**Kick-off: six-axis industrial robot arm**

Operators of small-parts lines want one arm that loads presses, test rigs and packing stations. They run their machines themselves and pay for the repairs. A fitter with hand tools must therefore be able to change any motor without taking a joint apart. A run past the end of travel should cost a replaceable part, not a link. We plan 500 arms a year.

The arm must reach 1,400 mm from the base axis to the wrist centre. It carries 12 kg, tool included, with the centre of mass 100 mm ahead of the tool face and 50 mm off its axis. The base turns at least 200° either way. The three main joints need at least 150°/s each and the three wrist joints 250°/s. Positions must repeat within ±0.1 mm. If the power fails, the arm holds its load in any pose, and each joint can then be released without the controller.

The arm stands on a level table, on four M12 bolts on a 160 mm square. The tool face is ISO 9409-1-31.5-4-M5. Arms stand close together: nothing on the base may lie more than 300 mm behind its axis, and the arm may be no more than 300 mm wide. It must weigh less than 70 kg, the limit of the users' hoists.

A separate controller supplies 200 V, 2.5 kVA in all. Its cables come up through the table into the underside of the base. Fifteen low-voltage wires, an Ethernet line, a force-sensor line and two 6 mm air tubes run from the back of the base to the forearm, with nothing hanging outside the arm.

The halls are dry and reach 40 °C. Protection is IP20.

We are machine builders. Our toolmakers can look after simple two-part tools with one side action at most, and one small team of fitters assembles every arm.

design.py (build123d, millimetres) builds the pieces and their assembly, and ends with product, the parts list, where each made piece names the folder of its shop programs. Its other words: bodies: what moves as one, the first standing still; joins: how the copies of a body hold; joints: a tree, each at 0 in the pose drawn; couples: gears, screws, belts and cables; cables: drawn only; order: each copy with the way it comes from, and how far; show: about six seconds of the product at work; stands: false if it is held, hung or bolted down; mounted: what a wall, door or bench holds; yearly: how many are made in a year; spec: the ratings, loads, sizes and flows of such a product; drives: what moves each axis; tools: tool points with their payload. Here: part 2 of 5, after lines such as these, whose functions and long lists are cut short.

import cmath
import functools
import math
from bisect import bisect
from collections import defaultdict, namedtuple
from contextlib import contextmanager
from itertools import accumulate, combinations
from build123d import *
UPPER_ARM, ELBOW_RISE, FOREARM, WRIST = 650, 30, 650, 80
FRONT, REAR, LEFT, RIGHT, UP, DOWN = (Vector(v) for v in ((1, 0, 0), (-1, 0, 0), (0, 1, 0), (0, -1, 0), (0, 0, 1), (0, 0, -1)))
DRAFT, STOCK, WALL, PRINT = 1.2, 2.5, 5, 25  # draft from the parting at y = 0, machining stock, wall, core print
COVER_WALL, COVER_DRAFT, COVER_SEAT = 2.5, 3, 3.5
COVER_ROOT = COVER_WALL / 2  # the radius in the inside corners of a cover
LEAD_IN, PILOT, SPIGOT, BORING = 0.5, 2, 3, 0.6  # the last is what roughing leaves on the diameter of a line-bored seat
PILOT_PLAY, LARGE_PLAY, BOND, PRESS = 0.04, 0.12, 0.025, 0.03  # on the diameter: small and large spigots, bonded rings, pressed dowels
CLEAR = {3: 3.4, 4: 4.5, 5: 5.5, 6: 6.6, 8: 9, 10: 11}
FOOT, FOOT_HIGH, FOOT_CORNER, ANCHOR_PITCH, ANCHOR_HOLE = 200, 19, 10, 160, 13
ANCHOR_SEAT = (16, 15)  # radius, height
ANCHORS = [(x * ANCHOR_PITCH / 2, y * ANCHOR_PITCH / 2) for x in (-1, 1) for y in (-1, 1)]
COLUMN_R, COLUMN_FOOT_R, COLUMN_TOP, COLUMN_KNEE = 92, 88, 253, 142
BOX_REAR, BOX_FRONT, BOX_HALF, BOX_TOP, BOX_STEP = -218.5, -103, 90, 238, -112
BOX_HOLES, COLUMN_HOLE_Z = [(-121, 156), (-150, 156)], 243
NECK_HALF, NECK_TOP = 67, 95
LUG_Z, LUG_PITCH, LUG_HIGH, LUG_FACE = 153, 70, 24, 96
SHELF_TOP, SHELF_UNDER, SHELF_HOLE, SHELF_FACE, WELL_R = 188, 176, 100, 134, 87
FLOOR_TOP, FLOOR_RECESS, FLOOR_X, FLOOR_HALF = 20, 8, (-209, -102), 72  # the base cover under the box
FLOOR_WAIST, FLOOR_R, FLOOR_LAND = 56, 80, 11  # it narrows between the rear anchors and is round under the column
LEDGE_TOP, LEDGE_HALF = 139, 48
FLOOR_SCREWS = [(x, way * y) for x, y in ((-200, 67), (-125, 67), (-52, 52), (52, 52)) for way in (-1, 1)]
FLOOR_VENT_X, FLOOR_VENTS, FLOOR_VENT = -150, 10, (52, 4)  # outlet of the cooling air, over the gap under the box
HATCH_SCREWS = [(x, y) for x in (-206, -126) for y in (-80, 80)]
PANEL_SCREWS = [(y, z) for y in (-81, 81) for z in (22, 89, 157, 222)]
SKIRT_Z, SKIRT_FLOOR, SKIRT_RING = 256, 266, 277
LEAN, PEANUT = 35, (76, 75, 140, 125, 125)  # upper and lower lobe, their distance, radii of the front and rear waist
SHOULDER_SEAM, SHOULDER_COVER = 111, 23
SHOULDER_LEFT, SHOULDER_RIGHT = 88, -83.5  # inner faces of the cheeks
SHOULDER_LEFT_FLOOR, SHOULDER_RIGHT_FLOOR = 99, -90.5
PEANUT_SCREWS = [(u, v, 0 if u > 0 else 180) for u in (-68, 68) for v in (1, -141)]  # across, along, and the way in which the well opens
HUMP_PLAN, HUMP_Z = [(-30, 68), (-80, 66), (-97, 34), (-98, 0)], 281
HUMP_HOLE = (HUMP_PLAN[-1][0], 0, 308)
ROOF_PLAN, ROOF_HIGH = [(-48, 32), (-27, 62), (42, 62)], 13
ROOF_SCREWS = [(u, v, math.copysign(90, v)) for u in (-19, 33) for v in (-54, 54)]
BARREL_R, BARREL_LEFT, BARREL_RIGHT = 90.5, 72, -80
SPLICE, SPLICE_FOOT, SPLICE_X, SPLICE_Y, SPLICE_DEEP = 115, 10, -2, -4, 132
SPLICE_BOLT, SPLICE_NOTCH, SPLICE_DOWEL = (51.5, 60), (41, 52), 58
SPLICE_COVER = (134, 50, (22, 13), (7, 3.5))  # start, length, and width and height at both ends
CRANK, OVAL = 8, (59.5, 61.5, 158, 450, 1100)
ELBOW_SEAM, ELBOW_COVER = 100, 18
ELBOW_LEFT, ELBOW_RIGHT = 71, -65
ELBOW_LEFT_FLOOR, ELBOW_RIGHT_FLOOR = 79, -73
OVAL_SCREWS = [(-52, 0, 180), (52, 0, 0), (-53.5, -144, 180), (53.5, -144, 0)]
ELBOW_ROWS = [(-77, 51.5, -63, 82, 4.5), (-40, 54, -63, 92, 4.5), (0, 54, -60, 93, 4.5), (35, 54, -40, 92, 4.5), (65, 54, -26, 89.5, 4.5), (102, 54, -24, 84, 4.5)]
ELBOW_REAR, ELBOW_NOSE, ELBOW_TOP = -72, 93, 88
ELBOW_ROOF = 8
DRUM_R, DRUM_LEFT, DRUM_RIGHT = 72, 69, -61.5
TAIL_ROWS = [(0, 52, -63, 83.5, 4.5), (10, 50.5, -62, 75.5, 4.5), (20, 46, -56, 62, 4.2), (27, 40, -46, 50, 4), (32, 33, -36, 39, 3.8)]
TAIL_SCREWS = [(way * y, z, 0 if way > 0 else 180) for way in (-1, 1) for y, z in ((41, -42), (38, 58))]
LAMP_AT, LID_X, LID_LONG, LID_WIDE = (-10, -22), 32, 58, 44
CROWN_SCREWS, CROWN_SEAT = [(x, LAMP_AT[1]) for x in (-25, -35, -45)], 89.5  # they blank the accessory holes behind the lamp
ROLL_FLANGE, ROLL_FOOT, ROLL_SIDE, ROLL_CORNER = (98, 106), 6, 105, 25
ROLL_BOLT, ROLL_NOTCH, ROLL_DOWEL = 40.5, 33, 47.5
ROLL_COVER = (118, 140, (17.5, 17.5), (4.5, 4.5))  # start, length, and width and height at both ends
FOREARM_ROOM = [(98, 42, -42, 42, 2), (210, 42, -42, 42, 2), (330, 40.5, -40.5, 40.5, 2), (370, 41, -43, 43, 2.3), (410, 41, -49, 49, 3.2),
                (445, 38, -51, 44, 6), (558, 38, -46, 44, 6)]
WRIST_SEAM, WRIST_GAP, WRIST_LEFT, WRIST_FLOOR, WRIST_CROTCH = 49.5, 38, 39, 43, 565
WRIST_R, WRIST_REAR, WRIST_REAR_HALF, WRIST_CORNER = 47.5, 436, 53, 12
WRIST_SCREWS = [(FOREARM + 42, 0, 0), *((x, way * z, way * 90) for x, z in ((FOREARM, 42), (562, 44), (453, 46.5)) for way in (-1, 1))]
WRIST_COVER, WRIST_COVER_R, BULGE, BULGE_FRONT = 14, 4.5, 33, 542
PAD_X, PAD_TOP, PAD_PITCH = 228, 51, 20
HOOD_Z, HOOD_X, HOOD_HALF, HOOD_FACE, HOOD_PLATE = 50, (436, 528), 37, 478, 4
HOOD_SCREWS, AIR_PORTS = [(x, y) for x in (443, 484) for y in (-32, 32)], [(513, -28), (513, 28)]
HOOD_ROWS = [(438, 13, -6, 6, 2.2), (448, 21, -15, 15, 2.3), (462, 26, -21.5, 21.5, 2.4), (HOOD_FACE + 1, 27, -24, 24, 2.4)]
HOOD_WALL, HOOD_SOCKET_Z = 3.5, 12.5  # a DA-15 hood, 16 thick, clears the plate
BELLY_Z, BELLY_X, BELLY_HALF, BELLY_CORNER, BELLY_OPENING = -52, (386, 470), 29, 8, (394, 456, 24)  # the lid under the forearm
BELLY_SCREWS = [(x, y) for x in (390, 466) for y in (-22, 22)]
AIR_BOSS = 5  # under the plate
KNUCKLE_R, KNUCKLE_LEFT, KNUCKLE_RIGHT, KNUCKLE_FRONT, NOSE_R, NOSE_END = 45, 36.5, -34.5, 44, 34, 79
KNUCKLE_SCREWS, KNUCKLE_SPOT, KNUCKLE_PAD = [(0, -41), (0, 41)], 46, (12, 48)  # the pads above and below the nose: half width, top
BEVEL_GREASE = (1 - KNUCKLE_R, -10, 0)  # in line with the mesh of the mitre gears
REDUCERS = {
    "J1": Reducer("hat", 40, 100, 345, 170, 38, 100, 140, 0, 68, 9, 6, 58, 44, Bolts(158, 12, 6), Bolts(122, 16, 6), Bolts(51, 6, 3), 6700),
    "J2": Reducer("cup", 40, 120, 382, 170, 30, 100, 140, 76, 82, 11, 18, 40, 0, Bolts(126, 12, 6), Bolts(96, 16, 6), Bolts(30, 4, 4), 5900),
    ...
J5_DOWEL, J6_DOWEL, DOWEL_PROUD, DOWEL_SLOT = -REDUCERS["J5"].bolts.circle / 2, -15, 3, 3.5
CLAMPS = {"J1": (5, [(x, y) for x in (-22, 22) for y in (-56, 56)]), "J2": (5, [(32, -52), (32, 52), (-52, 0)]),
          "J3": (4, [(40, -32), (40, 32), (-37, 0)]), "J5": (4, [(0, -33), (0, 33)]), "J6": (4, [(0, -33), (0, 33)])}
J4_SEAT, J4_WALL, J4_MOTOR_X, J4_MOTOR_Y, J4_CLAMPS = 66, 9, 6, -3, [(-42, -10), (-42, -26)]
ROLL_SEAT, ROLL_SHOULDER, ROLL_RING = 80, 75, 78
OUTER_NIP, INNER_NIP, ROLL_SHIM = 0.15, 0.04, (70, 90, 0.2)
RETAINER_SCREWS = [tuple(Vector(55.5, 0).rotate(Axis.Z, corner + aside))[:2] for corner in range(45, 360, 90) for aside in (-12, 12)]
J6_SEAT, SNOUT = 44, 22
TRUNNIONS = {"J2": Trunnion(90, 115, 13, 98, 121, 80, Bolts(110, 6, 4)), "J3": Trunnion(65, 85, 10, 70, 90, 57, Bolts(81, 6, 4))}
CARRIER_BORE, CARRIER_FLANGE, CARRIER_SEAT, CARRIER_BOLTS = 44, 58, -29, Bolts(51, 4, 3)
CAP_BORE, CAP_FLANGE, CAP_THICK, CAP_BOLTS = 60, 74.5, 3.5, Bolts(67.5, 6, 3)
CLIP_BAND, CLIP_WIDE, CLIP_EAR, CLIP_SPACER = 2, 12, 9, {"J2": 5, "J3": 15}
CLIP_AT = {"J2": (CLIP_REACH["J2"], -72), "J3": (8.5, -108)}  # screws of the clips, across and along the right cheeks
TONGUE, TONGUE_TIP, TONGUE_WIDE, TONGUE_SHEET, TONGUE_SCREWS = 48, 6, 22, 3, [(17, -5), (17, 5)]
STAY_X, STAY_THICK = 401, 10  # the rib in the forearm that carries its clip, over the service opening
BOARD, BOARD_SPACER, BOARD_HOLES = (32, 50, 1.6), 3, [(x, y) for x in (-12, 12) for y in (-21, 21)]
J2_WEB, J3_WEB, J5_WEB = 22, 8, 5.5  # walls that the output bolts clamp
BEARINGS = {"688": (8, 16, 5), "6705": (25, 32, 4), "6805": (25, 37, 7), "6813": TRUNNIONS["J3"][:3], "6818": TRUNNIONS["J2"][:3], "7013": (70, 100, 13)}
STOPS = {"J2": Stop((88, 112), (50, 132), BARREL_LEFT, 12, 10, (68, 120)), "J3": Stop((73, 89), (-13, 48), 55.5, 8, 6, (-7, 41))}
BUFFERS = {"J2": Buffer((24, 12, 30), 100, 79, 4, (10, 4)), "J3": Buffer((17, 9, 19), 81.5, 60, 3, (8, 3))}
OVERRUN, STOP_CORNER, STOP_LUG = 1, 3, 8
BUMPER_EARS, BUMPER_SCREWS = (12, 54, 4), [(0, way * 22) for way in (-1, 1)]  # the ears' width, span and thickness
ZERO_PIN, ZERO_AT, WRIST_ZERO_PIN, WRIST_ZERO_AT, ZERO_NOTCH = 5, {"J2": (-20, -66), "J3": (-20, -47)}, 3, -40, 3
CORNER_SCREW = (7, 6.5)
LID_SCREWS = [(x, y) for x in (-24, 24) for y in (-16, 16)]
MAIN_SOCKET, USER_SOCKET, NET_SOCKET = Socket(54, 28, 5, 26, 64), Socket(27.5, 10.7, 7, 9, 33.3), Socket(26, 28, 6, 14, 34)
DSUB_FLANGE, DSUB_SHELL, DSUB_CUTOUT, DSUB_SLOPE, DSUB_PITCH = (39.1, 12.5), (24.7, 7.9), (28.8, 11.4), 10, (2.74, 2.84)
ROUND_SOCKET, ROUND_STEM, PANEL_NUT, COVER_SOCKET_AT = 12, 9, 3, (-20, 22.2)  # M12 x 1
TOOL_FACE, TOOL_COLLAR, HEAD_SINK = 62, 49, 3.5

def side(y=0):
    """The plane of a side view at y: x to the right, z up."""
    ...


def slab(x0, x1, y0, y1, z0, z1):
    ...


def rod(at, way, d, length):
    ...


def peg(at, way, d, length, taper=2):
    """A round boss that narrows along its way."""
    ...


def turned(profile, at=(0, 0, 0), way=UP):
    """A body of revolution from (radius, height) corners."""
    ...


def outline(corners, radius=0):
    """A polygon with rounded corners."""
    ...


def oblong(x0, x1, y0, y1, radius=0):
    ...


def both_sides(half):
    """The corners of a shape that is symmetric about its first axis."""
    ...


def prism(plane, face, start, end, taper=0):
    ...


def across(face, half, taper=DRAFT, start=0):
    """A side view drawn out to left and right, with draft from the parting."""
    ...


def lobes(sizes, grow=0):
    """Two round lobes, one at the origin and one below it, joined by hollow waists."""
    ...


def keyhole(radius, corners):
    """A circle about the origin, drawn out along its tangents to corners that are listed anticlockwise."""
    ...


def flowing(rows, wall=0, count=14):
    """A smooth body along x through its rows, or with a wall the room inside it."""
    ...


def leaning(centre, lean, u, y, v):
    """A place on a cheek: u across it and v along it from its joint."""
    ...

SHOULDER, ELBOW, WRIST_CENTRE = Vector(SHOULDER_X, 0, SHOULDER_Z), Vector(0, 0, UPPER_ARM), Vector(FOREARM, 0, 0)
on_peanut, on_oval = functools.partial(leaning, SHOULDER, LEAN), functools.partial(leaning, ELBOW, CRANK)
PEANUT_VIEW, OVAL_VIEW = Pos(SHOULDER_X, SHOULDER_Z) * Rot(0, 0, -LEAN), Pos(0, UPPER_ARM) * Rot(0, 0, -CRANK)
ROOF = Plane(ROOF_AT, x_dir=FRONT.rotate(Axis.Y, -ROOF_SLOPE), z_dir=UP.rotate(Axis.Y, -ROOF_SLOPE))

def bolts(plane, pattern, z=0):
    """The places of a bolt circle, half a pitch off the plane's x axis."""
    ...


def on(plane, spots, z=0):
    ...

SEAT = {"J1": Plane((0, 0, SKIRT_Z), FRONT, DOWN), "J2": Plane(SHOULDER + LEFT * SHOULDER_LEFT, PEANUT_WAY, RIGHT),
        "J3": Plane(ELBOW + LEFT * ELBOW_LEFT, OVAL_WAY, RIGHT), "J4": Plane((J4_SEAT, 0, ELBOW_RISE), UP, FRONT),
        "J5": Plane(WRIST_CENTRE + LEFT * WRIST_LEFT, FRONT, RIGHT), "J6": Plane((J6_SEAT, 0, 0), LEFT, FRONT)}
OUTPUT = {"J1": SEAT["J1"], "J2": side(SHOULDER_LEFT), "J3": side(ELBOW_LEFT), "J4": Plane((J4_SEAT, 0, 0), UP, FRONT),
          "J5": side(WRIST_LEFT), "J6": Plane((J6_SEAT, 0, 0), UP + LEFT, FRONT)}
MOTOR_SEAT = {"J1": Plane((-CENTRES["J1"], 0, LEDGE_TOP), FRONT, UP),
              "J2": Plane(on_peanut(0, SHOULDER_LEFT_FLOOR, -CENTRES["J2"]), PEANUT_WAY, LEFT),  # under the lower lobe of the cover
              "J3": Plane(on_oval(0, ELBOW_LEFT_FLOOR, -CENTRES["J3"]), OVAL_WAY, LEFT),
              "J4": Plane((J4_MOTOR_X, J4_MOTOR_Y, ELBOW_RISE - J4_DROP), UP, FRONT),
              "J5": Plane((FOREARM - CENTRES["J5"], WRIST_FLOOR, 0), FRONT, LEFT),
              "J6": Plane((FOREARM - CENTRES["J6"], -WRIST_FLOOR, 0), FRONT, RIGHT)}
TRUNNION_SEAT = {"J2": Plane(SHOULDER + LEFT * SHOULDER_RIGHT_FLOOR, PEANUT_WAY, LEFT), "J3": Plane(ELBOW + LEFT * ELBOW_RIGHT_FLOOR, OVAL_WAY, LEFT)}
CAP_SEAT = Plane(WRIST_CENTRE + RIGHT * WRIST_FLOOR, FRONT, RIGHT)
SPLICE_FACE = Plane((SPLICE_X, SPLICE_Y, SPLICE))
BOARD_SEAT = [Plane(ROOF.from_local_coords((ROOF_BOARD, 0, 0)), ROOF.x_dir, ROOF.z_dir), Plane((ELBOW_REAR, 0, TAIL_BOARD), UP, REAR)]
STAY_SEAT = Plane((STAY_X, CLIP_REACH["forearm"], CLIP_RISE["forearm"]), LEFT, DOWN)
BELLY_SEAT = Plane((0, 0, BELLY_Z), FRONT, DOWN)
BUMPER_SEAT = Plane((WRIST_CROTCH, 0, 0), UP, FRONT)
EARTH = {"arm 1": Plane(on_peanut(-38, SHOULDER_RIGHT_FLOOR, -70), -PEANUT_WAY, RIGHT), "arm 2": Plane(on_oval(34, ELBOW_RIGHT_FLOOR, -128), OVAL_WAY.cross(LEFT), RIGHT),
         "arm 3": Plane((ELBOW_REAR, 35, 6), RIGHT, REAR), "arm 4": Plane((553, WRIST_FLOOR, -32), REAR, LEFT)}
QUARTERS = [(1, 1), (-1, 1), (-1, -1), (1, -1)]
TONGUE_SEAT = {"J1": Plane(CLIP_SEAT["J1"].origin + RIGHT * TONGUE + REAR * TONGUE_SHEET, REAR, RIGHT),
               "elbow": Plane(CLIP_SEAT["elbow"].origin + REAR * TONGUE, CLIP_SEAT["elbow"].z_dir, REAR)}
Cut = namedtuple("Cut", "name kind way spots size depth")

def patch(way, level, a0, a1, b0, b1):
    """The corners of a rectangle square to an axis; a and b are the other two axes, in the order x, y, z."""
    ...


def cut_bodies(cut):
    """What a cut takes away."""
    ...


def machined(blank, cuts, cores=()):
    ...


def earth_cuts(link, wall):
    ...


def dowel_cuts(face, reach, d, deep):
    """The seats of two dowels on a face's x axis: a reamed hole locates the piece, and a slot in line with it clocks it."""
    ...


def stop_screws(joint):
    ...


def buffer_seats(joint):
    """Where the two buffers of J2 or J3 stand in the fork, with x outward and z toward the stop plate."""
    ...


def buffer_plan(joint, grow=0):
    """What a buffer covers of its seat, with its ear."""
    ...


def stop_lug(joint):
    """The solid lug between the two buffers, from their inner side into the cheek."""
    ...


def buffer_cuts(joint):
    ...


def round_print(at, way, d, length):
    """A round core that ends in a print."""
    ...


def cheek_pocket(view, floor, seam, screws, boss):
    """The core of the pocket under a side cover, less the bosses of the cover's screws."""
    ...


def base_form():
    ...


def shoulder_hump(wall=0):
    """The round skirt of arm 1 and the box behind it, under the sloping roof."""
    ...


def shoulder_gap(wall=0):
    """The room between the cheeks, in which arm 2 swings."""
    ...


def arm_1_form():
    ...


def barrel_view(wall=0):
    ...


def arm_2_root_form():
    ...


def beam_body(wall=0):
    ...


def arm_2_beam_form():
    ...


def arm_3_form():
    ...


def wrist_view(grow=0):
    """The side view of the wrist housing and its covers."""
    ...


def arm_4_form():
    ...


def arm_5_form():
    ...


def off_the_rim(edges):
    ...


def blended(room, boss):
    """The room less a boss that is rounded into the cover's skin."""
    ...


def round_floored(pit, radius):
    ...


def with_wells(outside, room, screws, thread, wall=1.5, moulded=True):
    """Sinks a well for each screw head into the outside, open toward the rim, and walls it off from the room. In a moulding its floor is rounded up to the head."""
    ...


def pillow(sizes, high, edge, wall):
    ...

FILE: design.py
@functools.cache
def arm_1_cover_forms():
    return with_wells(*(pillow(PEANUT, SHOULDER_COVER, 15, wall) for wall in (0, COVER_WALL)), PEANUT_SCREWS, 4)


@functools.cache
def arm_2_cover_forms(left):
    forms = with_wells(*(pillow(OVAL, ELBOW_COVER, 12, wall) for wall in (0, COVER_WALL)), OVAL_SCREWS, 4)
    return [form.mirror(Plane.YZ) if left else form for form in forms]


@functools.cache
def arm_3_cover_forms():
    upright = Plane((0, 0, 0), x_dir=UP, z_dir=LEFT)
    inner = [(x * (1 - COVER_WALL / TAIL_ROWS[-1][0]), *row) for x, *row in TAIL_ROWS]
    return with_wells(upright * flowing(TAIL_ROWS, count=5), upright * flowing(inner, COVER_WALL, 5), TAIL_SCREWS, 4)


def wrist_cover_body(wall):
    """Low over the wrist, with a bulge over the motors and a bay beside it for a socket."""
    low, top = WRIST_COVER - wall, BULGE - wall
    with BuildSketch() as view:
        with BuildLine():
            Polyline((615, low), (710, low), (710, -1), (430, -1), (430, 8 - 1.5 * wall), (448 + wall / 2, top - 6), (518, top), (BULGE_FRONT + 2 - wall / 4, top))
            TangentArc((615, low), (BULGE_FRONT + 2 - wall / 4, top), tangent=(-1, 0))
        make_face()
    with BuildPart() as body:
        add(prism(Plane.XY, wrist_view(-wall), 0, BULGE + 1, COVER_DRAFT))
        add(prism(side(), view.sketch.face(), 0, 60) + prism(side(), view.sketch.face(), 0, -60), mode=Mode.INTERSECT)
        eaves = [(62 - 1.25 * wall, -1), (34 - 1.25 * wall, BULGE + 4)]
        add(prism(Plane.YZ, outline([*eaves, *((-y, z) for y, z in eaves[::-1])]), 420, 720), mode=Mode.INTERSECT)
        fillet(off_the_rim(body.edges()), WRIST_COVER_R - wall)
    plan = oblong(BULGE_FRONT - wall, 608 + wall, -70, -4 + wall, 3 + wall)
    bay = round_floored(prism(Plane.XY, plan, low - 0.5, BULGE + 2, -COVER_DRAFT), COVER_ROOT + wall)
    return blended(body.part, bay) if wall else body.part - bay


@functools.cache
def arm_4_cover_forms():
    return with_wells(wrist_cover_body(0), wrist_cover_body(COVER_WALL), WRIST_SCREWS, 3)


# ---- Base
def base_cores():
    with BuildPart() as cup:  # the well of the J1 reducer
        add(turned([(0, SHELF_UNDER - 2), (SHELF_FACE / 2 - 2.5, SHELF_UNDER - 2), (SHELF_FACE / 2 + 4, SHELF_UNDER + 4), (COLUMN_R + 1, SHELF_UNDER + 4),
                    (COLUMN_R + 1, 270), (0, 270)]))
        add(slab(-53, 0, -99, 99, SHELF_UNDER + 4, 270))
    with BuildPart() as core:
        add(turned([(0, FLOOR_TOP), (COLUMN_FOOT_R - WALL, FLOOR_TOP), (COLUMN_R - WALL - 0.5, COLUMN_KNEE), (COLUMN_R - WALL - 0.5, 195), (0, 195)]))
        neck = [(NECK_HALF - WALL, FLOOR_TOP), (NECK_HALF - WALL, NECK_TOP + 2), (BOX_HALF - WALL, COLUMN_KNEE + 2), (BOX_HALF - WALL, COLUMN_TOP - 6)]
        add(prism(Plane.YZ, outline([*neck, *((-y, z) for y, z in neck[::-1])]), BOX_FRONT - 14, 0) - slab(BOX_REAR, BOX_FRONT - 3, -99, 99, BOX_TOP - 10, 270))
        add(prism(Plane.XY, oblong(BOX_REAR + 10, BOX_FRONT - WALL - 2, WALL - BOX_HALF, BOX_HALF - WALL, 4), FLOOR_TOP, BOX_TOP - 10))
        add(cup.part, mode=Mode.SUBTRACT)
        for way in (1, -1):  # ledges for the motor plate
            add(slab(BOX_REAR, BOX_FRONT - 12, way * LEDGE_HALF, way * 99, LEDGE_TOP - 10, LEDGE_TOP + 2), mode=Mode.SUBTRACT)
        add(rod((0, 0, SHELF_UNDER - 5), UP, SHELF_HOLE - 2 * STOCK, 30))
        add(round_print((0, 0, SHELF_TOP + 2 * PILOT), UP, 2 * WELL_R, COLUMN_TOP - SHELF_TOP))
        add(across(oblong(-196, FLOOR_X[1] - FLOOR_LAND, -PRINT, FLOOR_TOP + 4), FLOOR_HALF - FLOOR_LAND))  # openings: floor, hatch, rear
        add(across(oblong(FLOOR_VENT_X, 0, 1 - PRINT, FLOOR_TOP + 3), FLOOR_WAIST - FLOOR_LAND))
        add(round_print((0, 0, FLOOR_TOP + 2), DOWN, SHELF_FACE, FLOOR_TOP + 2))
        add(across(oblong(BOX_REAR + 8, -119, BOX_TOP - 14, BOX_TOP + PRINT), 70))
        add(across(oblong(BOX_REAR - PRINT, BOX_REAR + 13, 21, LEDGE_TOP - 10), 70))
        add(across(oblong(BOX_REAR - PRINT, BOX_REAR + 13, 100, 200), LEDGE_HALF - 0.5))
        add(across(oblong(BOX_REAR - PRINT + 1, BOX_REAR + 6, 110, 190), 69.5))  # the ledges end short of the fan cover's nuts
        add(across(oblong(BOX_REAR - PRINT, BOX_REAR + 13, LEDGE_TOP + 2, BOX_TOP - 13), 70))
    return [core.part]


def base_cuts():
    gear, output = REDUCERS["J1"], OUTPUT["J1"]
    seat = ANCHOR_PITCH / 2 - ANCHOR_SEAT[0] - 0.5, FOOT / 2 + 8
    return [
        Cut("sole", "face", DOWN, patch(DOWN, 0, -230, 110, -110, 110), 0, 8),
        Cut("underside of the box", "pocket", DOWN, patch(DOWN, FLOOR_RECESS, -240, 1 - FOOT / 2, -112, 112), 20, FLOOR_RECESS),
        Cut("waist of the base cover", "pocket", DOWN, patch(DOWN, FLOOR_RECESS, -125, -FLOOR_R / 2, -FLOOR_WAIST - 1, FLOOR_WAIST + 1), 20, FLOOR_RECESS),
        Cut("recess of the base cover", "recess", DOWN, [(0, 0, FLOOR_RECESS)], 2 * FLOOR_R + 2, FLOOR_RECESS),
        *(Cut("datum face", "pocket", DOWN, [p.rotate(Axis.Z, turn) for p in patch(DOWN, FOOT_HIGH + 3, FOOT / 2, FOOT / 2 + 24, -65, 65)], 20, FOOT_HIGH + 3) for turn in (-90, 0, 90)),
        Cut("anchor holes", "drill", DOWN, on(Plane.XY, ANCHORS), ANCHOR_HOLE, FOOT_HIGH + 3),
        Cut("base cover screws", "tap", DOWN, on(Plane.XY, FLOOR_SCREWS, FLOOR_RECESS), 4, 8),
        Cut("top of the column", "face", UP, patch(UP, COLUMN_TOP, -120, 100, -100, 100), 0, 8),
        Cut("seat of the hatch", "pocket", UP, patch(UP, BOX_TOP, -240, BOX_STEP - 1, -112, 112), 20, 8),
        Cut("shelf", "recess", UP, [(0, 0, SHELF_TOP + PILOT + 0.5)], gear.output + 12, 6),
        Cut("seat of the reducer", "seat", UP, [(0, 0, SHELF_TOP)], gear.output, PILOT + 0.5),
        Cut("way of the input shaft", "recess", UP, [(0, 0, SHELF_UNDER - 3)], SHELF_HOLE, SHELF_TOP - SHELF_UNDER + 3),
        Cut("face for the bolt heads", "back face", UP, [(0, 0, SHELF_UNDER)], SHELF_FACE, 5),
        Cut("reducer bolts", "drill", UP, bolts(output, gear.bolts, gear.length), CLEAR[6], SHELF_TOP - SHELF_UNDER + 2),
        Cut("motor ledges", "pocket", UP, patch(UP, LEDGE_TOP, -207, -121.5, -68, 68), 20, 4),
        Cut("motor plate screws", "tap", UP, on(MOTOR_SEAT["J1"], CLAMPS["J1"][1]), 5, 12),
        Cut("zero notch", "slot", UP, [(x - COLUMN_R, 0, COLUMN_TOP - ZERO_NOTCH) for x in (2, -10)], ZERO_PIN, ZERO_NOTCH),
        Cut("hatch screws", "tap", UP, on(Plane.XY, HATCH_SCREWS, BOX_TOP), 4, 7.5),
        Cut("rear face", "face", REAR, patch(REAR, BOX_REAR, -100, 100, 0, 250), 0, 8),
        Cut("connector plate screws", "tap", REAR, on(Plane.YZ, PANEL_SCREWS, BOX_REAR), 4, 7.5),
        Cut("accessory holes", "tap", RIGHT, on(side(-BOX_HALF), BOX_HOLES), 4, WALL + 2),
        Cut("hole under the rim", "tap", RIGHT, [(0, -COLUMN_R, COLUMN_HOLE_Z)], 4, WALL + 2),
        *(Cut("anchor seat", "pocket", LEFT * y, patch(LEFT, y * (NECK_HALF + 0.5), x * seat[0], x * seat[1], ANCHOR_SEAT[1], FOOT_HIGH + 12), 8, FOOT / 2 - NECK_HALF + STOCK)
          for x, y in QUARTERS),
        *(Cut("transport lug", "face", way, patch(way, way.Y * LUG_FACE, -LUG_PITCH, LUG_PITCH, LUG_Z - LUG_HIGH, LUG_Z + LUG_HIGH), 0, 5) for way in (LEFT, RIGHT)),
        *(Cut("transport screws", "tap", way, [(x * LUG_PITCH / 2, way.Y * LUG_FACE, LUG_Z) for x in (-1, 1)], 8, 10) for way in (LEFT, RIGHT))]


def make_base():
    return machined(base_form(), base_cuts(), base_cores())


# ---- Arm 1
def arm_1_cores():
    motor = MOTOR_SEAT["J2"]
    with BuildPart() as core:
        add(shoulder_hump(WALL + 0.5) & slab(-200, 200, -200, 200, SKIRT_RING, 500))
        add(across(PEANUT_VIEW * lobes(PEANUT, -2.6), SHOULDER_LEFT + 1) - slab(-200, 300, SHOULDER_RIGHT, -200, 200, 600))
        add(prism(side(), shoulder_gap(WALL + 1.5), -120, 120), mode=Mode.SUBTRACT)
        add([prism(seat, buffer_plan("J2", WALL), 0.5 - STOP_LUG, 2 * STOP_LUG) for seat in buffer_seats("J2")], mode=Mode.SUBTRACT)  # walls round the buffers
        add(turned([(0, SKIRT_FLOOR), (66, SKIRT_FLOOR), (71, SKIRT_RING + 1), (0, SKIRT_RING + 1)]))
        add(round_print((0, 0, SKIRT_FLOOR + 1), DOWN, 84, 15))
        for floor in (SHOULDER_LEFT_FLOOR + 2, SHOULDER_RIGHT_FLOOR - 2):
            add(cheek_pocket(PEANUT_VIEW * lobes(PEANUT, -4.6), floor, SHOULDER_SEAM, [on_peanut(u, 0, v) for u, v, _ in PEANUT_SCREWS], 12))
        add(prism(motor, oblong(-43.5, 43.5, -42.5, 42.5, 6), -14, 5, DRAFT))  # window for the motor, its plugs and the heat block
        add(prism(motor, oblong(-24, 24, -56, 56, 4), -14, 5, DRAFT))
        add(peg(on_peanut(0, SHOULDER_RIGHT + 4, -PEANUT[2] - 12), RIGHT, 108, 16)  # window for the harness, with a land for its bracket
            - prism(TONGUE_SEAT["J1"], oblong(TONGUE_SHEET + 1.5, 60, -80, 80), -20, 20))
        add(prism(ROOF, oblong(-36, -10, -30, 30, 5), -16, -3))
        add(across(outline([(p.X, p.Z) for p in (ROOF.from_local_coords((u, 0, h)) for u, h in ((-37, -6), (-9, -6), (-9, PRINT), (-37, PRINT)))]), 31))
    with BuildPart() as gap:
        add(across(shoulder_gap(), SHOULDER_LEFT - STOCK) - slab(-200, 300, SHOULDER_RIGHT, -200, 200, 600))
        add(peg(SHOULDER + LEFT * 80, LEFT, REDUCERS["J2"].pilot - 4, SHOULDER_LEFT_FLOOR + 2 - 80))
        add(peg(SHOULDER + RIGHT * 80, RIGHT, TRUNNIONS["J2"].spigot - 4, 2 - SHOULDER_RIGHT_FLOOR - 80))
        add([prism(seat, buffer_plan("J2", 0.5), 0, BUFFERS["J2"].size[2]) for seat in buffer_seats("J2")])  # the buffers are let into the saddle
    return [part - stop_lug("J2") for part in (core.part, gap.part)]


def cheek_cuts(joint, place, seam, screws, left, left_floor, right, right_floor, plate, facing):
    """Both cheeks of a fork: on the left the reducer and the motor plate, on the right the trunnion. Both bores are finished in line from the left."""
    gear, trunnion, cuts = REDUCERS[joint], TRUNNIONS[joint], []
    for way in (LEFT, RIGHT):
        cuts += [Cut("seat of the cover", "face", way, [place(u, way.Y * seam, v) for u, v in ((-90, 90), (-90, -240), (90, -240), (90, 90))], 0, 5),
                 Cut("cover screws", "tap", way, [place(u, way.Y * seam, v) for u, v, _ in screws], 4, 8)]
    return cuts + [
        Cut("land round the pilot bore", "recess", LEFT, [place(0, left_floor, 0)], gear.pilot + 6, 4),
        Cut("pilot of the reducer", "seat", LEFT, [place(0, left - 7, 0)], gear.pilot, left_floor - left + 7),
        Cut("seat of the reducer", "back face", LEFT, [place(0, left, 0)], facing, 7),
        Cut("spot faces", "recess", LEFT, bolts(SEAT[joint], gear.mount, left - left_floor), 2 * gear.mount.thread + 1, 4),
        Cut("reducer screws", "drill", LEFT, bolts(SEAT[joint], gear.mount, left - left_floor), CLEAR[gear.mount.thread], left_floor - left + 1),
        Cut("seat of the motor plate", "pocket", LEFT, on(MOTOR_SEAT[joint], plate), 12, 4),
        Cut("motor plate screws", "tap", LEFT, on(MOTOR_SEAT[joint], CLAMPS[joint][1]), CLAMPS[joint][0], 16),
        Cut("seat of the trunnion", "recess", RIGHT, [place(0, right_floor, 0)], trunnion.flange + 1, 4),
        Cut("bore of the trunnion, roughed", "recess", RIGHT, [place(0, right + 1, 0)], trunnion.spigot - BORING, right + 1 - right_floor),
        Cut("bore of the trunnion", "line bore", LEFT, [place(0, right_floor - 1, 0)], trunnion.spigot, right + 2 - right_floor),
        Cut("zero pin", "ream", RIGHT, [place(ZERO_AT[joint][0], right_floor - 2, ZERO_AT[joint][1])], ZERO_PIN, right - right_floor + 3),
        Cut("trunnion screws", "tap", RIGHT, bolts(TRUNNION_SEAT[joint], trunnion.bolts), 4, right - right_floor + 2),
        Cut("seat of the harness clip", "recess", RIGHT, [place(CLIP_AT[joint][0], right_floor, CLIP_AT[joint][1])], 20, 4),
        Cut("clip screw", "tap", RIGHT, [place(CLIP_AT[joint][0], right_floor, CLIP_AT[joint][1])], 4, right - right_floor + 2),
        *buffer_cuts(joint)]


def arm_1_cuts():
    gear = REDUCERS["J1"]
    return [
        *cheek_cuts("J2", on_peanut, SHOULDER_SEAM, PEANUT_SCREWS, SHOULDER_LEFT, SHOULDER_LEFT_FLOOR, SHOULDER_RIGHT, SHOULDER_RIGHT_FLOOR,
                    both_sides([(47, 52), (41, 60), (-22, 60), (-46, 42), (-62, 10)]), REDUCERS["J2"].outer + 2),
        *(Cut("accessory holes", "tap", way, [(-72, way.Y * HUMP_PLAN[1][1], z) for z in (300, 345)], 4, 10) for way in (LEFT, RIGHT)),
        Cut("rear accessory hole", "tap", REAR, [HUMP_HOLE], 4, 8),
        *earth_cuts("arm 1", SHOULDER_RIGHT - SHOULDER_RIGHT_FLOOR),
        Cut("seat of the harness bracket", "pocket", RIGHT, on(TONGUE_SEAT["J1"], both_sides([(0, TONGUE_WIDE / 2 + 1.2), (TONGUE_LINE[0][0] + 1.2, TONGUE_WIDE / 2 + 1.2)])), 6, 4),
        Cut("harness bracket screws", "tap", RIGHT, on(TONGUE_SEAT["J1"], TONGUE_SCREWS), 4, SHOULDER_RIGHT - SHOULDER_RIGHT_FLOOR + 2),
        Cut("underside", "face", DOWN, patch(DOWN, SKIRT_Z, -100, 112, -100, 100), 0, 8),
        Cut("pilot of the J1 reducer", "seat", DOWN, [(0, 0, SKIRT_Z + PILOT + 0.5)], gear.pilot, PILOT + 0.5),
        Cut("zero notch", "slot", DOWN, [(x - COLUMN_R, 0, SKIRT_Z + ZERO_NOTCH) for x in (-3, 3)], ZERO_PIN, ZERO_NOTCH),
        Cut("J1 reducer bolts", "tap", DOWN, bolts(SEAT["J1"], gear.mount), 6, 14),
        Cut("seat of the centre cover", "pocket", ROOF.z_dir, on(ROOF, [(-75, -80), (62, -80), (62, 80), (-75, 80)]), 20, 8),
        Cut("centre cover screws", "tap", ROOF.z_dir, on(ROOF, ROOF_SCREWS), 4, 15),
        Cut("gyro board screws", "tap", ROOF.z_dir, on(BOARD_SEAT[0], BOARD_HOLES), 3, 10)]


def make_arm_1():
    return machined(arm_1_form(), arm_1_cuts(), arm_1_cores())

# ---- Arm 2
def drum_cuts(joint, lean, left, right, web):
    """The hub of a link in a fork: on the left the reducer's output, on the right the trunnion's bearing. Both are centred in bores made from the right."""
    gear, trunnion, output, (u, v) = REDUCERS[joint], TRUNNIONS[joint], OUTPUT[joint], ZERO_AT[joint]
    face, ring_face = output.origin.Y - gear.length, output.origin.Y - gear.high - 1
    return [
        Cut("left face", "face", LEFT, patch(LEFT, left, -100, 100, -100, 130), 0, 5),
        Cut("room for the outer ring", "recess", LEFT, [(0, ring_face, 0)], gear.outer + 1.2, left - ring_face),
        Cut("seat of the output", "recess", LEFT, [(0, face, 0)], gear.output + 0.6, ring_face - face),
        Cut("output bolts", "drill", LEFT, bolts(output, gear.bolts, gear.length), CLEAR[gear.bolts.thread], web + 3),
        Cut("right face", "face", RIGHT, patch(RIGHT, right, -100, 100, -100, 130), 0, 5),
        Cut("seat of the bearing", "seat", RIGHT, [(0, right + trunnion.wide, 0)], trunnion.outer + BOND, trunnion.wide),
        Cut("face for the bolt heads", "recess", RIGHT, [(0, face - web, 0)], trunnion.outer - 5, face - web - right - trunnion.wide),
        Cut("pilot of the output", "seat", RIGHT, [(0, face + 0.5, 0)], gear.spigot, web + 0.5),
        Cut("zero pin", "ream", RIGHT, [leaning((0, 0, 0), lean, u, right, v)], ZERO_PIN, 8)]


def arm_2_root_cores():
    gear = REDUCERS["J2"]
    face, ring_face = SHOULDER_LEFT - gear.length, SHOULDER_LEFT - gear.high - 1
    with BuildPart() as core:
        add(across(barrel_view(WALL + 0.5), -BARREL_RIGHT - 7) - slab(-99, 99, BARREL_LEFT - 10, 99, -99, 130))
        add(turned([(0, face - J2_WEB - 2), (54, face - J2_WEB - 2), (62, face - 7), (76, face - 7), (77, ring_face - 34), (93, ring_face - 27),
                    (93, 99), (0, 99)], way=LEFT), mode=Mode.SUBTRACT)
        add([peg(at, LEFT, 18, 20, -2) for at in on(side(BARREL_LEFT - 27), stop_screws("J2"))], mode=Mode.SUBTRACT)
        add(turned([(0, -99), (66, -99), (64, BARREL_RIGHT + 19), (0, BARREL_RIGHT + 19)], way=LEFT), mode=Mode.SUBTRACT)
        add(turned([(0, BARREL_RIGHT - PRINT), (51.5, BARREL_RIGHT - PRINT), (53, -50), (36, -50), (36, face + STOCK), (gear.output / 2 - STOCK, face + STOCK),
                    (gear.output / 2 - STOCK, ring_face + STOCK), (gear.outer / 2 - 1.5, ring_face + STOCK), (gear.outer / 2 - 3, BARREL_LEFT + PRINT),
                    (0, BARREL_LEFT + PRINT)], way=LEFT))
        add(round_print((SPLICE_X, 0, SPLICE - 22), UP, 80, 26))
    return [core.part]


def arm_2_root_cuts():
    return [*drum_cuts("J2", LEAN, BARREL_LEFT, BARREL_RIGHT, J2_WEB),
            Cut("stop plate screws", "tap", LEFT, on(side(BARREL_LEFT), stop_screws("J2")), STOPS["J2"].thread, 20.5),
            Cut("splice face", "face", UP, patch(UP, SPLICE, -80, 80, -90, 90), 0, 8),
            Cut("splice bolts", "tap", UP, on(SPLICE_FACE, [(x * SPLICE_BOLT[0], y * SPLICE_BOLT[1]) for x, y in QUARTERS]), 8, 17),
            Cut("dowel holes", "ream", UP, on(SPLICE_FACE, [(-SPLICE_DOWEL, 0), (SPLICE_DOWEL, 0)]), 6 - PRESS, 9)]


def make_arm_2_root():
    return machined(arm_2_root_form(), arm_2_root_cuts(), arm_2_root_cores())


def arm_2_beam_cores():
    with BuildPart() as core:
        add(beam_body(WALL) - slab(-99, 99, -99, 99, 0, SPLICE + 14))
        for x, y in QUARTERS:  # metal behind the notches of the splice bolts
            add(SPLICE_FACE * slab(x * (SPLICE_NOTCH[0] - WALL), x * 99, y * (SPLICE_NOTCH[1] - 11), y * 99, 0, 85), mode=Mode.SUBTRACT)
        add(across(OVAL_VIEW * lobes(OVAL, 3), 120, 0, 1 - ELBOW_RIGHT), mode=Mode.SUBTRACT)
        add(round_print((SPLICE_X, 0, SPLICE + 16), DOWN, 80, 20))
        for floor in (ELBOW_LEFT_FLOOR + 2, ELBOW_RIGHT_FLOOR - 2):
            add(cheek_pocket(OVAL_VIEW * lobes(OVAL, -4), floor, ELBOW_SEAM, [on_oval(u, 0, v) for u, v, _ in OVAL_SCREWS], 11))
        add(prism(MOTOR_SEAT["J3"], oblong(-32.5, 33, -32.5, 32.5, 5), -14, 5, DRAFT))  # window for the motor and its plugs
        add(prism(MOTOR_SEAT["J3"], oblong(-18, 18, -41, 41, 4), -14, 5, DRAFT))
        add(peg(on_oval(0, ELBOW_RIGHT + 3, -OVAL[2] - 14), RIGHT, 80, 16))  # window for the harness
        for way, d, floor in ((LEFT, REDUCERS["J3"].pilot, ELBOW_LEFT_FLOOR), (RIGHT, TRUNNIONS["J3"].spigot, -ELBOW_RIGHT_FLOOR)):
            add(peg(ELBOW - way * ELBOW_RIGHT, way, d - 4, floor + ELBOW_RIGHT + 4))
    return [core.part]


def splice_notch(x, y, along=0, out=0):
    """A place in one of the four notches of the splice bolts."""
    return SPLICE_FACE.from_local_coords((x * (SPLICE_NOTCH[0] + out), y * SPLICE_NOTCH[1], along - SPLICE))


def arm_2_beam_cuts():
    cuts = cheek_cuts("J3", on_oval, ELBOW_SEAM, OVAL_SCREWS, ELBOW_LEFT, ELBOW_LEFT_FLOOR, ELBOW_RIGHT, ELBOW_RIGHT_FLOOR,
                      both_sides([(51, 41), (-21, 41), (-34, 32), (-46.5, 8)]), 2 * DRUM_R + 2)
    for x, y in QUARTERS:
        corners = [(SPLICE + SPLICE_FOOT, 0), (215, 0), (215, 32), (SPLICE + SPLICE_FOOT, 32)]
        cuts += [Cut("notch of a splice bolt", "pocket", LEFT * y, [splice_notch(x, y, *corner) for corner in corners], 8, 26),
                 Cut("corner cover screw", "tap", LEFT * y, [splice_notch(x, y, SPLICE_COVER[0] + CORNER_SCREW[0], CORNER_SCREW[1])], 3, 6)]
    return cuts + [Cut("splice face", "face", DOWN, patch(DOWN, SPLICE, -80, 80, -90, 90), 0, 8),
                   *earth_cuts("arm 2", ELBOW_RIGHT - ELBOW_RIGHT_FLOOR),
                   Cut("splice bolts", "drill", DOWN, on(SPLICE_FACE, [(x * SPLICE_BOLT[0], y * SPLICE_BOLT[1]) for x, y in QUARTERS]), CLEAR[8], SPLICE_FOOT + 1),
                   *dowel_cuts(Plane(SPLICE_FACE.origin, FRONT, DOWN), SPLICE_DOWEL, 6, 7)]


def make_arm_2_beam():
    return machined(arm_2_beam_form(), arm_2_beam_cuts(), arm_2_beam_cores())


# ---- Arm 3
def arm_3_cores():
    gear = REDUCERS["J3"]
    face, ring_face = ELBOW_LEFT - gear.length, ELBOW_LEFT - gear.high - 1
    with BuildPart() as core:
        add(flowing(ELBOW_ROWS, WALL))
        add(across(Face(Wire.make_circle(DRUM_R - WALL)), 50))
        add(slab(ELBOW_REAR + 11.5, J4_SEAT - J4_WALL, DRUM_RIGHT + 15, 60, -99, ELBOW_TOP - ELBOW_ROOF), mode=Mode.INTERSECT)
        add(turned([(0, face - J3_WEB - 2), (38, face - J3_WEB - 2), (39, face - 5), (61.5, face - 5), (62, ring_face - 5), (74, ring_face - 5), (74, 99), (0, 99)], way=LEFT),
            mode=Mode.SUBTRACT)
        add([peg(at, LEFT, 13, 18, -2) for at in on(side(STOPS["J3"].seat - 19), stop_screws("J3"))], mode=Mode.SUBTRACT)
        add(turned([(0, DRUM_RIGHT - PRINT), (36.5, DRUM_RIGHT - PRINT), (38, -40), (22, -40), (22, face + 2), (gear.output / 2 - 2, face + 2), (gear.output / 2 - 2, ring_face + 2),
                    (gear.outer / 2 - 1.5, ring_face + 2), (gear.outer / 2 - 3, DRUM_LEFT + PRINT), (0, DRUM_LEFT + PRINT)], way=LEFT))
        add(rod((J4_SEAT - 12, 0, ELBOW_RISE), FRONT, REDUCERS["J4"].pilot - 4, 16))
        add(rod((J4_SEAT + 2, 0, ELBOW_RISE), FRONT, REDUCERS["J4"].outer - 3, 16))
        add(round_print((ROLL_SEAT + 2, 0, ELBOW_RISE), FRONT, BEARINGS["7013"][1] - 4, 16))
        add(across(oblong(ELBOW_REAR - PRINT, ELBOW_REAR + 13, -47, 16.5), 36.5) - slab(-200, 0, 21, 99, -99, 99))  # openings: rear, top
        add(across(oblong(LID_X - 19, LID_X + 19, ELBOW_TOP - 11, ELBOW_TOP + PRINT), 17))
    return [core.part]


def arm_3_cuts():
    gear, nose = REDUCERS["J4"], ELBOW_NOSE - OUTER_NIP
    return [*drum_cuts("J3", CRANK, DRUM_LEFT, DRUM_RIGHT, J3_WEB),
            Cut("seats of the stop plate", "recess", LEFT, on(side(STOPS["J3"].seat), stop_screws("J3")), 16, 4),
            Cut("stop plate screws", "tap", LEFT, on(side(STOPS["J3"].seat), stop_screws("J3")), STOPS["J3"].thread, 14),
            Cut("nose", "face", FRONT, patch(FRONT, nose, -60, 60, -35, 95), 0, 8),
            Cut("seat of the J4 bearing", "seat", FRONT, [(ROLL_SEAT, 0, ELBOW_RISE)], BEARINGS["7013"][1], nose - ROLL_SEAT),
            Cut("seat of the J4 reducer", "recess", FRONT, [SEAT["J4"].origin], gear.outer + 1, ROLL_SEAT - J4_SEAT),
            Cut("pilot of the J4 reducer", "seat", FRONT, [SEAT["J4"].origin + REAR * (J4_WALL + 1)], gear.pilot, J4_WALL + 1),
            Cut("retainer screws", "tap", FRONT, on(SEAT["J4"], RETAINER_SCREWS, nose - J4_SEAT), 4, 9),
            Cut("J4 reducer bolts", "tap", FRONT, bolts(SEAT["J4"], gear.mount), 3, 7),
            Cut("rear face", "face", REAR, patch(REAR, ELBOW_REAR, -60, 60, -70, 90), 0, 8),
            Cut("cover screws", "tap", REAR, on(Plane.YZ, TAIL_SCREWS, ELBOW_REAR), 4, 8),
            Cut("motor bracket screws", "tap", REAR, on(Plane.YZ, J4_CLAMPS, ELBOW_REAR), 4, 13.5),
            Cut("harness bracket screws", "tap", REAR, on(TONGUE_SEAT["elbow"], TONGUE_SCREWS), 4, 13.5),
            Cut("earth screw", "tap", REAR, [EARTH["arm 3"].origin], 4, 8),
            Cut("gyro board screws", "tap", REAR, on(BOARD_SEAT[1], BOARD_HOLES), 3, 7),
            Cut("seat of the service cover", "pocket", UP, patch(UP, ELBOW_TOP, LID_X - LID_LONG / 2 - 1, LID_X + LID_LONG / 2 + 1, -LID_WIDE / 2 - 1, LID_WIDE / 2 + 1), 12, 7),
            Cut("seat of the lamp", "recess", UP, [(*LAMP_AT, ELBOW_TOP)], 17, 7),
            Cut("lamp", "tap", UP, [(*LAMP_AT, ELBOW_TOP)], 8, 11),
            Cut("spot faces", "recess", UP, on(Plane.XY, CROWN_SCREWS, CROWN_SEAT), 8, 5),
            Cut("accessory holes", "tap", UP, on(Plane.XY, CROWN_SCREWS, CROWN_SEAT), 4, 11.5),
            Cut("service cover screws", "tap", UP, on(Plane((LID_X, 0, ELBOW_TOP)), LID_SCREWS), 3, 5)]


def make_arm_3():
    return machined(arm_3_form(), arm_3_cuts(), arm_3_cores())


# ---- Arm 4
def arm_4_cores():
    near, far = (MOTOR_SEAT[joint].origin.X for joint in ("J5", "J6"))
    with BuildPart() as core:
        add(flowing(FOREARM_ROOM, count=20))
        add(slab(BELLY_X[0] - 2, BELLY_X[1] + WALL, -BELLY_HALF - WALL, BELLY_HALF + WALL, BELLY_Z, BELLY_Z + WALL), mode=Mode.SUBTRACT)
        add(prism(STAY_SEAT, oblong(-6, 40, -CLIP_WIDE / 2, CLIP_WIDE / 2, 5), -STAY_THICK, 0), mode=Mode.SUBTRACT)
        add(across(oblong(*BELLY_OPENING[:2], BELLY_Z - PRINT, BELLY_Z + 14), BELLY_OPENING[2]))
        add(across(oblong(BELLY_OPENING[0] + 16, BELLY_X[1] - 3, BELLY_Z - PRINT + 1, BELLY_Z - STOCK - 0.5), BELLY_HALF - 2))
        add(round_print((FOREARM_ROOM[0][0] + 2, 0, 0), REAR, 90, 0))
        for way, x in ((1, far), (-1, near + 3)):
            add(cheek_pocket(wrist_view(-4), way * (WRIST_FLOOR + 2), WRIST_SEAM, on(side(), WRIST_SCREWS), 8.4))
            plane = Plane((0, 0, 0), FRONT, LEFT * way)
            add(prism(plane, oblong(near - 23, far + 23, -27.5, 27.5, 4), 20, WRIST_FLOOR + 4, DRAFT))  # window for the motors
            add(prism(plane, oblong(x - 19, x + 19, -38, 38, 4), 20, WRIST_FLOOR + 4, DRAFT))  # and for the lead of the socket
        add(across(oblong(449, 522, HOOD_Z - 14, HOOD_Z + PRINT), 27))  # opening under the connector mount
        add(across(oblong(HOOD_X[0] + 3, HOOD_X[1] - 3, HOOD_Z + STOCK, HOOD_Z + PRINT - 1), HOOD_HALF - 2))
    gap = across(oblong(WRIST_CROTCH + STOCK, FOREARM + WRIST_R + PRINT, -WRIST_R - PRINT, WRIST_R + PRINT), WRIST_GAP - 2)
    return [core.part, gap + [peg(WRIST_CENTRE, way, d - 2, WRIST_FLOOR + 2) for way, d in ((LEFT, REDUCERS["J5"].pilot), (RIGHT, CAP_BORE))]]


def roll_notch(turn):
    """The floor of one of the four notches at the forearm's root: x along the forearm, y away from the notch's wall."""
    return Plane(Vector(0, ROLL_NOTCH, ROLL_NOTCH).rotate(Axis.X, turn), FRONT, UP.rotate(Axis.X, turn))


def arm_4_cuts():
    gear, cuts = REDUCERS["J5"], []
    for way, joint in ((LEFT, "J5"), (RIGHT, "J6")):
        cuts += [Cut("seat of the cover", "face", way, patch(way, way.Y * WRIST_SEAM, WRIST_REAR - 6, 705, -60, 60), 0, 5),
                 Cut("cover screws", "tap", way, on(side(way.Y * WRIST_SEAM), WRIST_SCREWS), 3, 6),
                 Cut("floor round J5", "recess", way, [WRIST_CENTRE + way * WRIST_FLOOR], CAP_FLANGE + 0.5, 4),
                 Cut("seat of the motor plate", "pocket", way, on(MOTOR_SEAT[joint], both_sides([(25, 26), (10, 41), (-10, 41), (-25, 26)])), 8, 4),
                 Cut("motor plate screws", "tap", way, on(MOTOR_SEAT[joint], CLAMPS[joint][1]), 4, 9)]
    for way in (UP, DOWN):
        cuts.append(Cut("gap of the fork", "pocket", way, patch(way, -way.Z, WRIST_CROTCH, 720, -WRIST_GAP, WRIST_GAP), 20, 56))
    for notch in map(roll_notch, (0, 90, 180, 270)):
        start = ROLL_FLANGE[1] + ROLL_FOOT
        cuts += [Cut("notch of a flange bolt", "pocket", notch.z_dir, on(notch, [(start, 0), (300, 0), (300, 24), (start, 24)]), 6, 21),
                 Cut("corner cover screw", "tap", notch.z_dir, on(notch, [(ROLL_COVER[0] + CORNER_SCREW[0], CORNER_SCREW[1])]), 3, 6)]
    for way in (UP, DOWN):
        cuts += [Cut("accessory pad", "pocket", way, patch(way, way.Z * PAD_TOP, PAD_X - 24, PAD_X + 24, -14, 14), 12, 5),
                 Cut("accessory holes", "tap", way, [(PAD_X + x * PAD_PITCH / 2, 0, way.Z * PAD_TOP) for x in (-1, 1)], 4, 11)]
    root, cheek = Plane.YZ.offset(ROLL_FLANGE[1]), WRIST_FLOOR - WRIST_GAP + 3
    return cuts + [Cut("pilot of the reducer, roughed", "recess", LEFT, [WRIST_CENTRE + LEFT * (WRIST_FLOOR - cheek)], gear.pilot - BORING, cheek),
                   Cut("reducer screws", "drill", LEFT, bolts(SEAT["J5"], gear.mount, WRIST_LEFT - WRIST_FLOOR), CLEAR[3], cheek),
                   Cut("bore of the cap", "seat", RIGHT, [WRIST_CENTRE + RIGHT * (WRIST_FLOOR - cheek)], CAP_BORE, cheek),
                   Cut("pilot of the reducer", "line bore", RIGHT, [WRIST_CENTRE + LEFT * (WRIST_FLOOR + 1)], gear.pilot, cheek + 1),
                   Cut("seat of the reducer", "inner face", RIGHT, [SEAT["J5"].origin], gear.outer + 2, 4),
                   Cut("zero pin", "ream", RIGHT, on(CAP_SEAT, [(WRIST_ZERO_AT, 0)], 2), WRIST_ZERO_PIN, cheek + 2),
                   Cut("cap screws", "tap", RIGHT, bolts(CAP_SEAT, CAP_BOLTS), 3, cheek),
                   Cut("seat of the connector mount", "pocket", UP, patch(UP, HOOD_Z, HOOD_X[0] - 0.5, HOOD_X[1] + 0.5, -HOOD_HALF - 0.5, HOOD_HALF + 0.5), 12, 10),
                   Cut("room for the air elbows", "pocket", UP, patch(UP, HOOD_Z - 22, 490, 521, 1.5 - HOOD_HALF, HOOD_HALF - 1.5), 12, 22),
                   Cut("seat of the lid", "pocket", DOWN, patch(DOWN, BELLY_Z, BELLY_X[0] - 14, BELLY_X[1] + 0.5, -BELLY_HALF - 0.5, BELLY_HALF + 0.5), 12, 10),
                   Cut("lid screws", "tap", DOWN, on(BELLY_SEAT, BELLY_SCREWS), 3, 7),
                   Cut("clip screw", "tap", DOWN, [STAY_SEAT.origin], 4, STAY_THICK + 2),
                   Cut("stop pad screws", "tap", FRONT, on(BUMPER_SEAT, BUMPER_SCREWS), 4, WRIST_CROTCH - FOREARM_ROOM[-1][0] + 2),
                   *earth_cuts("arm 4", WRIST_FLOOR - WRIST_GAP + 2),
                   Cut("connector mount screws", "tap", UP, on(Plane.XY, HOOD_SCREWS, HOOD_Z), 3, 6),
                   Cut("root face", "face", REAR, patch(REAR, ROLL_FLANGE[1], -70, 70, -70, 70), 0, 8),
                   Cut("flange bolts", "drill", REAR, on(root, [(x * ROLL_BOLT, y * ROLL_BOLT) for x, y in QUARTERS]), CLEAR[5], ROLL_FOOT + 1),
                   *dowel_cuts(Plane(root.origin, LEFT, REAR), ROLL_DOWEL, 4, 6)]


def make_arm_4():
    return machined(arm_4_form(), arm_4_cuts(), arm_4_cores())


# ---- Arm 5
def arm_5_cores():
    gear = REDUCERS["J5"]
    face, ring_face = WRIST_LEFT - gear.length, WRIST_LEFT - gear.high - 0.5
    right, left = KNUCKLE_RIGHT - 0.6 * PRINT, KNUCKLE_LEFT + 0.6 * PRINT
    with BuildPart() as core:
        add(turned([(0, right), (CARRIER_BORE / 2 - 3.5, right), (CARRIER_BORE / 2 - 2, face - J5_WEB - 2), (9, face - J5_WEB - 2), (9, face + 2),
                    (gear.output / 2 - 2, face + 2), (gear.output / 2 - 2, ring_face + 2), (gear.outer / 2 - 1.5, ring_face + 2), (gear.outer / 2 - 2.5, left), (0, left)], way=LEFT))
        room = keyhole(KNUCKLE_R - 6, [(KNUCKLE_FRONT - 11, -37), (KNUCKLE_FRONT - 11, 37)])
        add(prism(side(), room, J5_WEB + 4 - face, -CARRIER_SEAT - 10) - rod((0, 0, 0), FRONT, REDUCERS["J6"].pilot + 8, J6_SEAT))
        add(rod((0, 0, 0), FRONT, REDUCERS["J6"].pilot - 5, J6_SEAT + 3))
        add(round_print((J6_SEAT + 2, 0, 0), FRONT, TOOL_FACE - 4, NOSE_END - J6_SEAT))
    return [core.part]


def arm_5_cuts():
    gear, last = REDUCERS["J5"], REDUCERS["J6"]
    face, ring_face = WRIST_LEFT - gear.length, WRIST_LEFT - gear.high - 0.5
    return [Cut("left face", "face", LEFT, patch(LEFT, KNUCKLE_LEFT, -50, 50, -50, 50), 0, 5),
            Cut("room for the outer ring", "recess", LEFT, [(0, ring_face, 0)], gear.outer + 1, KNUCKLE_LEFT - ring_face),
            Cut("seat of the J5 output", "recess", LEFT, [(0, face, 0)], gear.output + 0.6, ring_face - face),
            Cut("output bolts", "drill", LEFT, on(OUTPUT["J5"], output_spots("J5"), gear.length), CLEAR[3], J5_WEB + 3),
            Cut("dowel hole", "ream", LEFT, on(OUTPUT["J5"], [(J5_DOWEL, 0)], gear.length), 4 - PRESS, J5_WEB + 3),
            Cut("right face", "face", RIGHT, patch(RIGHT, KNUCKLE_RIGHT, -50, 50, -50, 50), 0, 5),
            Cut("seat of the bevel carrier", "recess", RIGHT, [(0, CARRIER_SEAT, 0)], CARRIER_FLANGE + 1, CARRIER_SEAT - KNUCKLE_RIGHT),
            Cut("gear room", "seat", RIGHT, [(0, face - J5_WEB, 0)], CARRIER_BORE, face - J5_WEB - CARRIER_SEAT),
            Cut("pilot of the J5 output", "seat", RIGHT, [(0, face + 0.5, 0)], gear.spigot, J5_WEB + 0.5),
            Cut("zero pin", "ream", RIGHT, [(WRIST_ZERO_AT, KNUCKLE_RIGHT, 0)], WRIST_ZERO_PIN, 6),
            Cut("carrier screws", "tap", RIGHT, bolts(side(CARRIER_SEAT), CARRIER_BOLTS), 3, 7),
            Cut("nose", "face", FRONT, patch(FRONT, NOSE_END, -40, 40, -40, 40), 0, 5),
            Cut("seat of the J6 reducer", "recess", FRONT, [SEAT["J6"].origin], TOOL_FACE + 0.6, NOSE_END - J6_SEAT),
            Cut("pilot of the J6 reducer", "seat", FRONT, [(16, 0, 0)], last.pilot, J6_SEAT - 16),
            *(Cut("accessory pad", "pocket", FRONT, patch(FRONT, KNUCKLE_SPOT, -22, 22, way * (NOSE_R + 0.5), way * (NOSE_R + 22)), 12, 4) for way in (-1, 1)),
            Cut("accessory holes", "tap", FRONT, on(Plane.YZ, KNUCKLE_SCREWS, KNUCKLE_SPOT), 3, 7),
            Cut("grease inlet", "tap", REAR, [Vector(BEVEL_GREASE) + REAR], 5, 9),
            Cut("J6 reducer screws", "tap", FRONT, bolts(SEAT["J6"], last.mount), 3, 7)]


def make_arm_5():
    return machined(arm_5_form(), arm_5_cuts(), arm_5_cores())


# ---- Covers
def shell(forms, cuts=(), windows=()):
    outside, room = forms
    return machined(outside, cuts, [room, *windows])


def make_arm_1_cover():
    return shell(arm_1_cover_forms())


def make_arm_2_left_cover():
    return shell(arm_2_cover_forms(True))


def make_arm_2_right_cover():
    return shell(arm_2_cover_forms(False))


def make_arm_3_cover():
    return shell(arm_3_cover_forms())


COVER_SOCKET = Plane((BULGE_FRONT - (COVER_SOCKET_AT[1] - WRIST_COVER + 0.5) * math.tan(math.radians(COVER_DRAFT)), *COVER_SOCKET_AT),
                     LEFT, FRONT.rotate(Axis.Y, -COVER_DRAFT))
HOOD_WALL_FACE = Plane((HOOD_FACE, 0, HOOD_SOCKET_Z), LEFT, FRONT.rotate(Axis.Y, -COVER_DRAFT))


def arm_4_cover_cuts():
    return [Cut("hole for the socket", "drill", COVER_SOCKET.z_dir, [COVER_SOCKET.origin], ROUND_SOCKET + 0.2, COVER_WALL + 1)]


def make_arm_4_cover():
    return shell(arm_4_cover_forms(), arm_4_cover_cuts())


def centre_cover_forms():
    plan = outline(both_sides(ROOF_PLAN), 14)
    with BuildPart() as outside:
        extrude(plan, amount=4, taper=COVER_DRAFT)
        extrude(outside.faces().sort_by(Axis.Z)[-1], amount=ROOF_HIGH - 4, taper=40)
    return with_wells(outside.part, prism(Plane.XY, Face(plan.outer_wire().offset_2d(-3)), 0, ROOF_HIGH - 3.5, 30), ROOF_SCREWS, 4, 3.2, moulded=False)


def make_centre_cover():
    return shell(centre_cover_forms())


def d_shape(wide, high, radius=2.6):
    """The outline of a D-sub, with its wide side down."""
    low = wide / 2 - radius + radius * math.tan(math.radians(45 + DSUB_SLOPE / 2))
    top = low - high * math.tan(math.radians(DSUB_SLOPE))
    return outline([(-low, -high / 2), (low, -high / 2), (top, high / 2), (-top, high / 2)], radius)


def socket_window(socket):
    if socket == USER_SOCKET:
        return d_shape(*DSUB_CUTOUT, 2.1)
    return oblong(-socket.wide / 2 - 0.3, socket.wide / 2 + 0.3, -socket.high / 2 - 0.3, socket.high / 2 + 0.3, 3)


def socket_screws(socket, at=(0, 0)):
    return [(at[0] + way * socket.pitch / 2, at[1]) for way in (-1, 1)]


def socket_cutout(socket):
    with BuildSketch() as cutout:
        add(socket_window(socket))
        with Locations(*socket_screws(socket)):
            Circle(CLEAR[3] / 2)
        if socket == USER_SOCKET:  # its screw holes are open to the window
            Rectangle(socket.pitch, 2.4)
    return cutout.sketch


def connector_mount_forms():
    """A plate with a hood for the user socket and two bosses underneath for the air fittings."""
    hood, room = (flowing(rows, wall, 7) - slab(400, 500, -50, 50, -50, 0) - prism(HOOD_WALL_FACE, oblong(-50, 50, -50, 50), -wall, 20)
                  for rows, wall in ((HOOD_ROWS, 0), (HOOD_ROWS[1:], HOOD_WALL)))
    with BuildPart() as mount:
        add(prism(Plane.XY, oblong(*HOOD_X, -HOOD_HALF, HOOD_HALF, 6), 0, HOOD_PLATE, COVER_DRAFT))
        add(hood)
        add([peg((x, y, 0), DOWN, 13, AIR_BOSS, COVER_DRAFT) for x, y in AIR_PORTS])
    return mount.part, room - prism(side(), outline([(430, -1), (HOOD_ROWS[1][0], -1), (HOOD_ROWS[1][0] + 12, 24), (430, 24)]), -40, 40)


def connector_mount_window(length=1):
    return prism(HOOD_WALL_FACE, socket_window(USER_SOCKET), -HOOD_WALL - 0.5, length, -COVER_DRAFT - 1.5)


def connector_mount_cuts():
    return [Cut("screw holes", "drill", UP, on(Plane.XY, HOOD_SCREWS, HOOD_PLATE), CLEAR[3], HOOD_PLATE + 1),
            Cut("air ports", "tap", UP, on(Plane.XY, AIR_PORTS, HOOD_PLATE), 5, HOOD_PLATE + AIR_BOSS + 2),
            Cut("socket screws", "tap", HOOD_WALL_FACE.z_dir, on(HOOD_WALL_FACE, socket_screws(USER_SOCKET)), 3, HOOD_WALL + 1.5)]


def make_connector_mount():
    return shell(connector_mount_forms(), connector_mount_cuts(), [connector_mount_window()])


def corner_cover(sizes):
    """A wedge that fills the notch over a bolt: x along the notch, y away from its wall, z up from its floor."""
    _, length, *ends = sizes
    with BuildPart() as cover:
        for x, (wide, high) in zip((0, length), ends):
            with BuildSketch(Plane((x, 0, 0), LEFT, FRONT.rotate(Axis.Y, -COVER_DRAFT if x else COVER_DRAFT))):
                with BuildLine():
                    top = (0.3 + high * math.tan(math.radians(COVER_DRAFT)), high)
                    Polyline(top, (0.3, 0), (wide, 0))
                    ThreePointArc((wide, 0), (0.66 * wide, 0.66 * high), top)
                make_face()
        loft()
        add(prism(Plane((*CORNER_SCREW, 0), LEFT, UP), keyhole(3.1, [(18, -4), (18, 4)]), COVER_SEAT, 20, -COVER_DRAFT), mode=Mode.SUBTRACT)
        add(peg((*CORNER_SCREW, -1), UP, CLEAR[3], COVER_SEAT + 2, -COVER_DRAFT), mode=Mode.SUBTRACT)
    return cover.part


def make_arm_2_corner_cover():
    return corner_cover(SPLICE_COVER)


def make_arm_2_mirrored_corner_cover():
    return mirror(corner_cover(SPLICE_COVER), Plane.XZ)


def make_arm_4_corner_cover():
    return corner_cover(ROLL_COVER)


# ---- Plates: a laser-cut blank, the holes that are tapped or countersunk in it afterward, and its other cuts
Plate = namedtuple("Plate", "blank thick taps sinks cuts", defaults=[(), (), ()])


def plate_cuts(plate):
    return [Cut(name, kind, UP, on(Plane.XY, spots, plate.thick), thread, plate.thick + 2)
            for name, kind, holes in (("tapped holes", "tap", plate.taps), ("countersunk holes", "countersink", plate.sinks)) for thread, spots in holes]


def flat_piece(plate):
    with BuildPart() as piece:
        extrude(plate.blank, amount=plate.thick, dir=UP)
        for cut in (*plate.cuts, *plate_cuts(plate)):
            add(cut_bodies(cut), mode=Mode.SUBTRACT)
    return piece.part
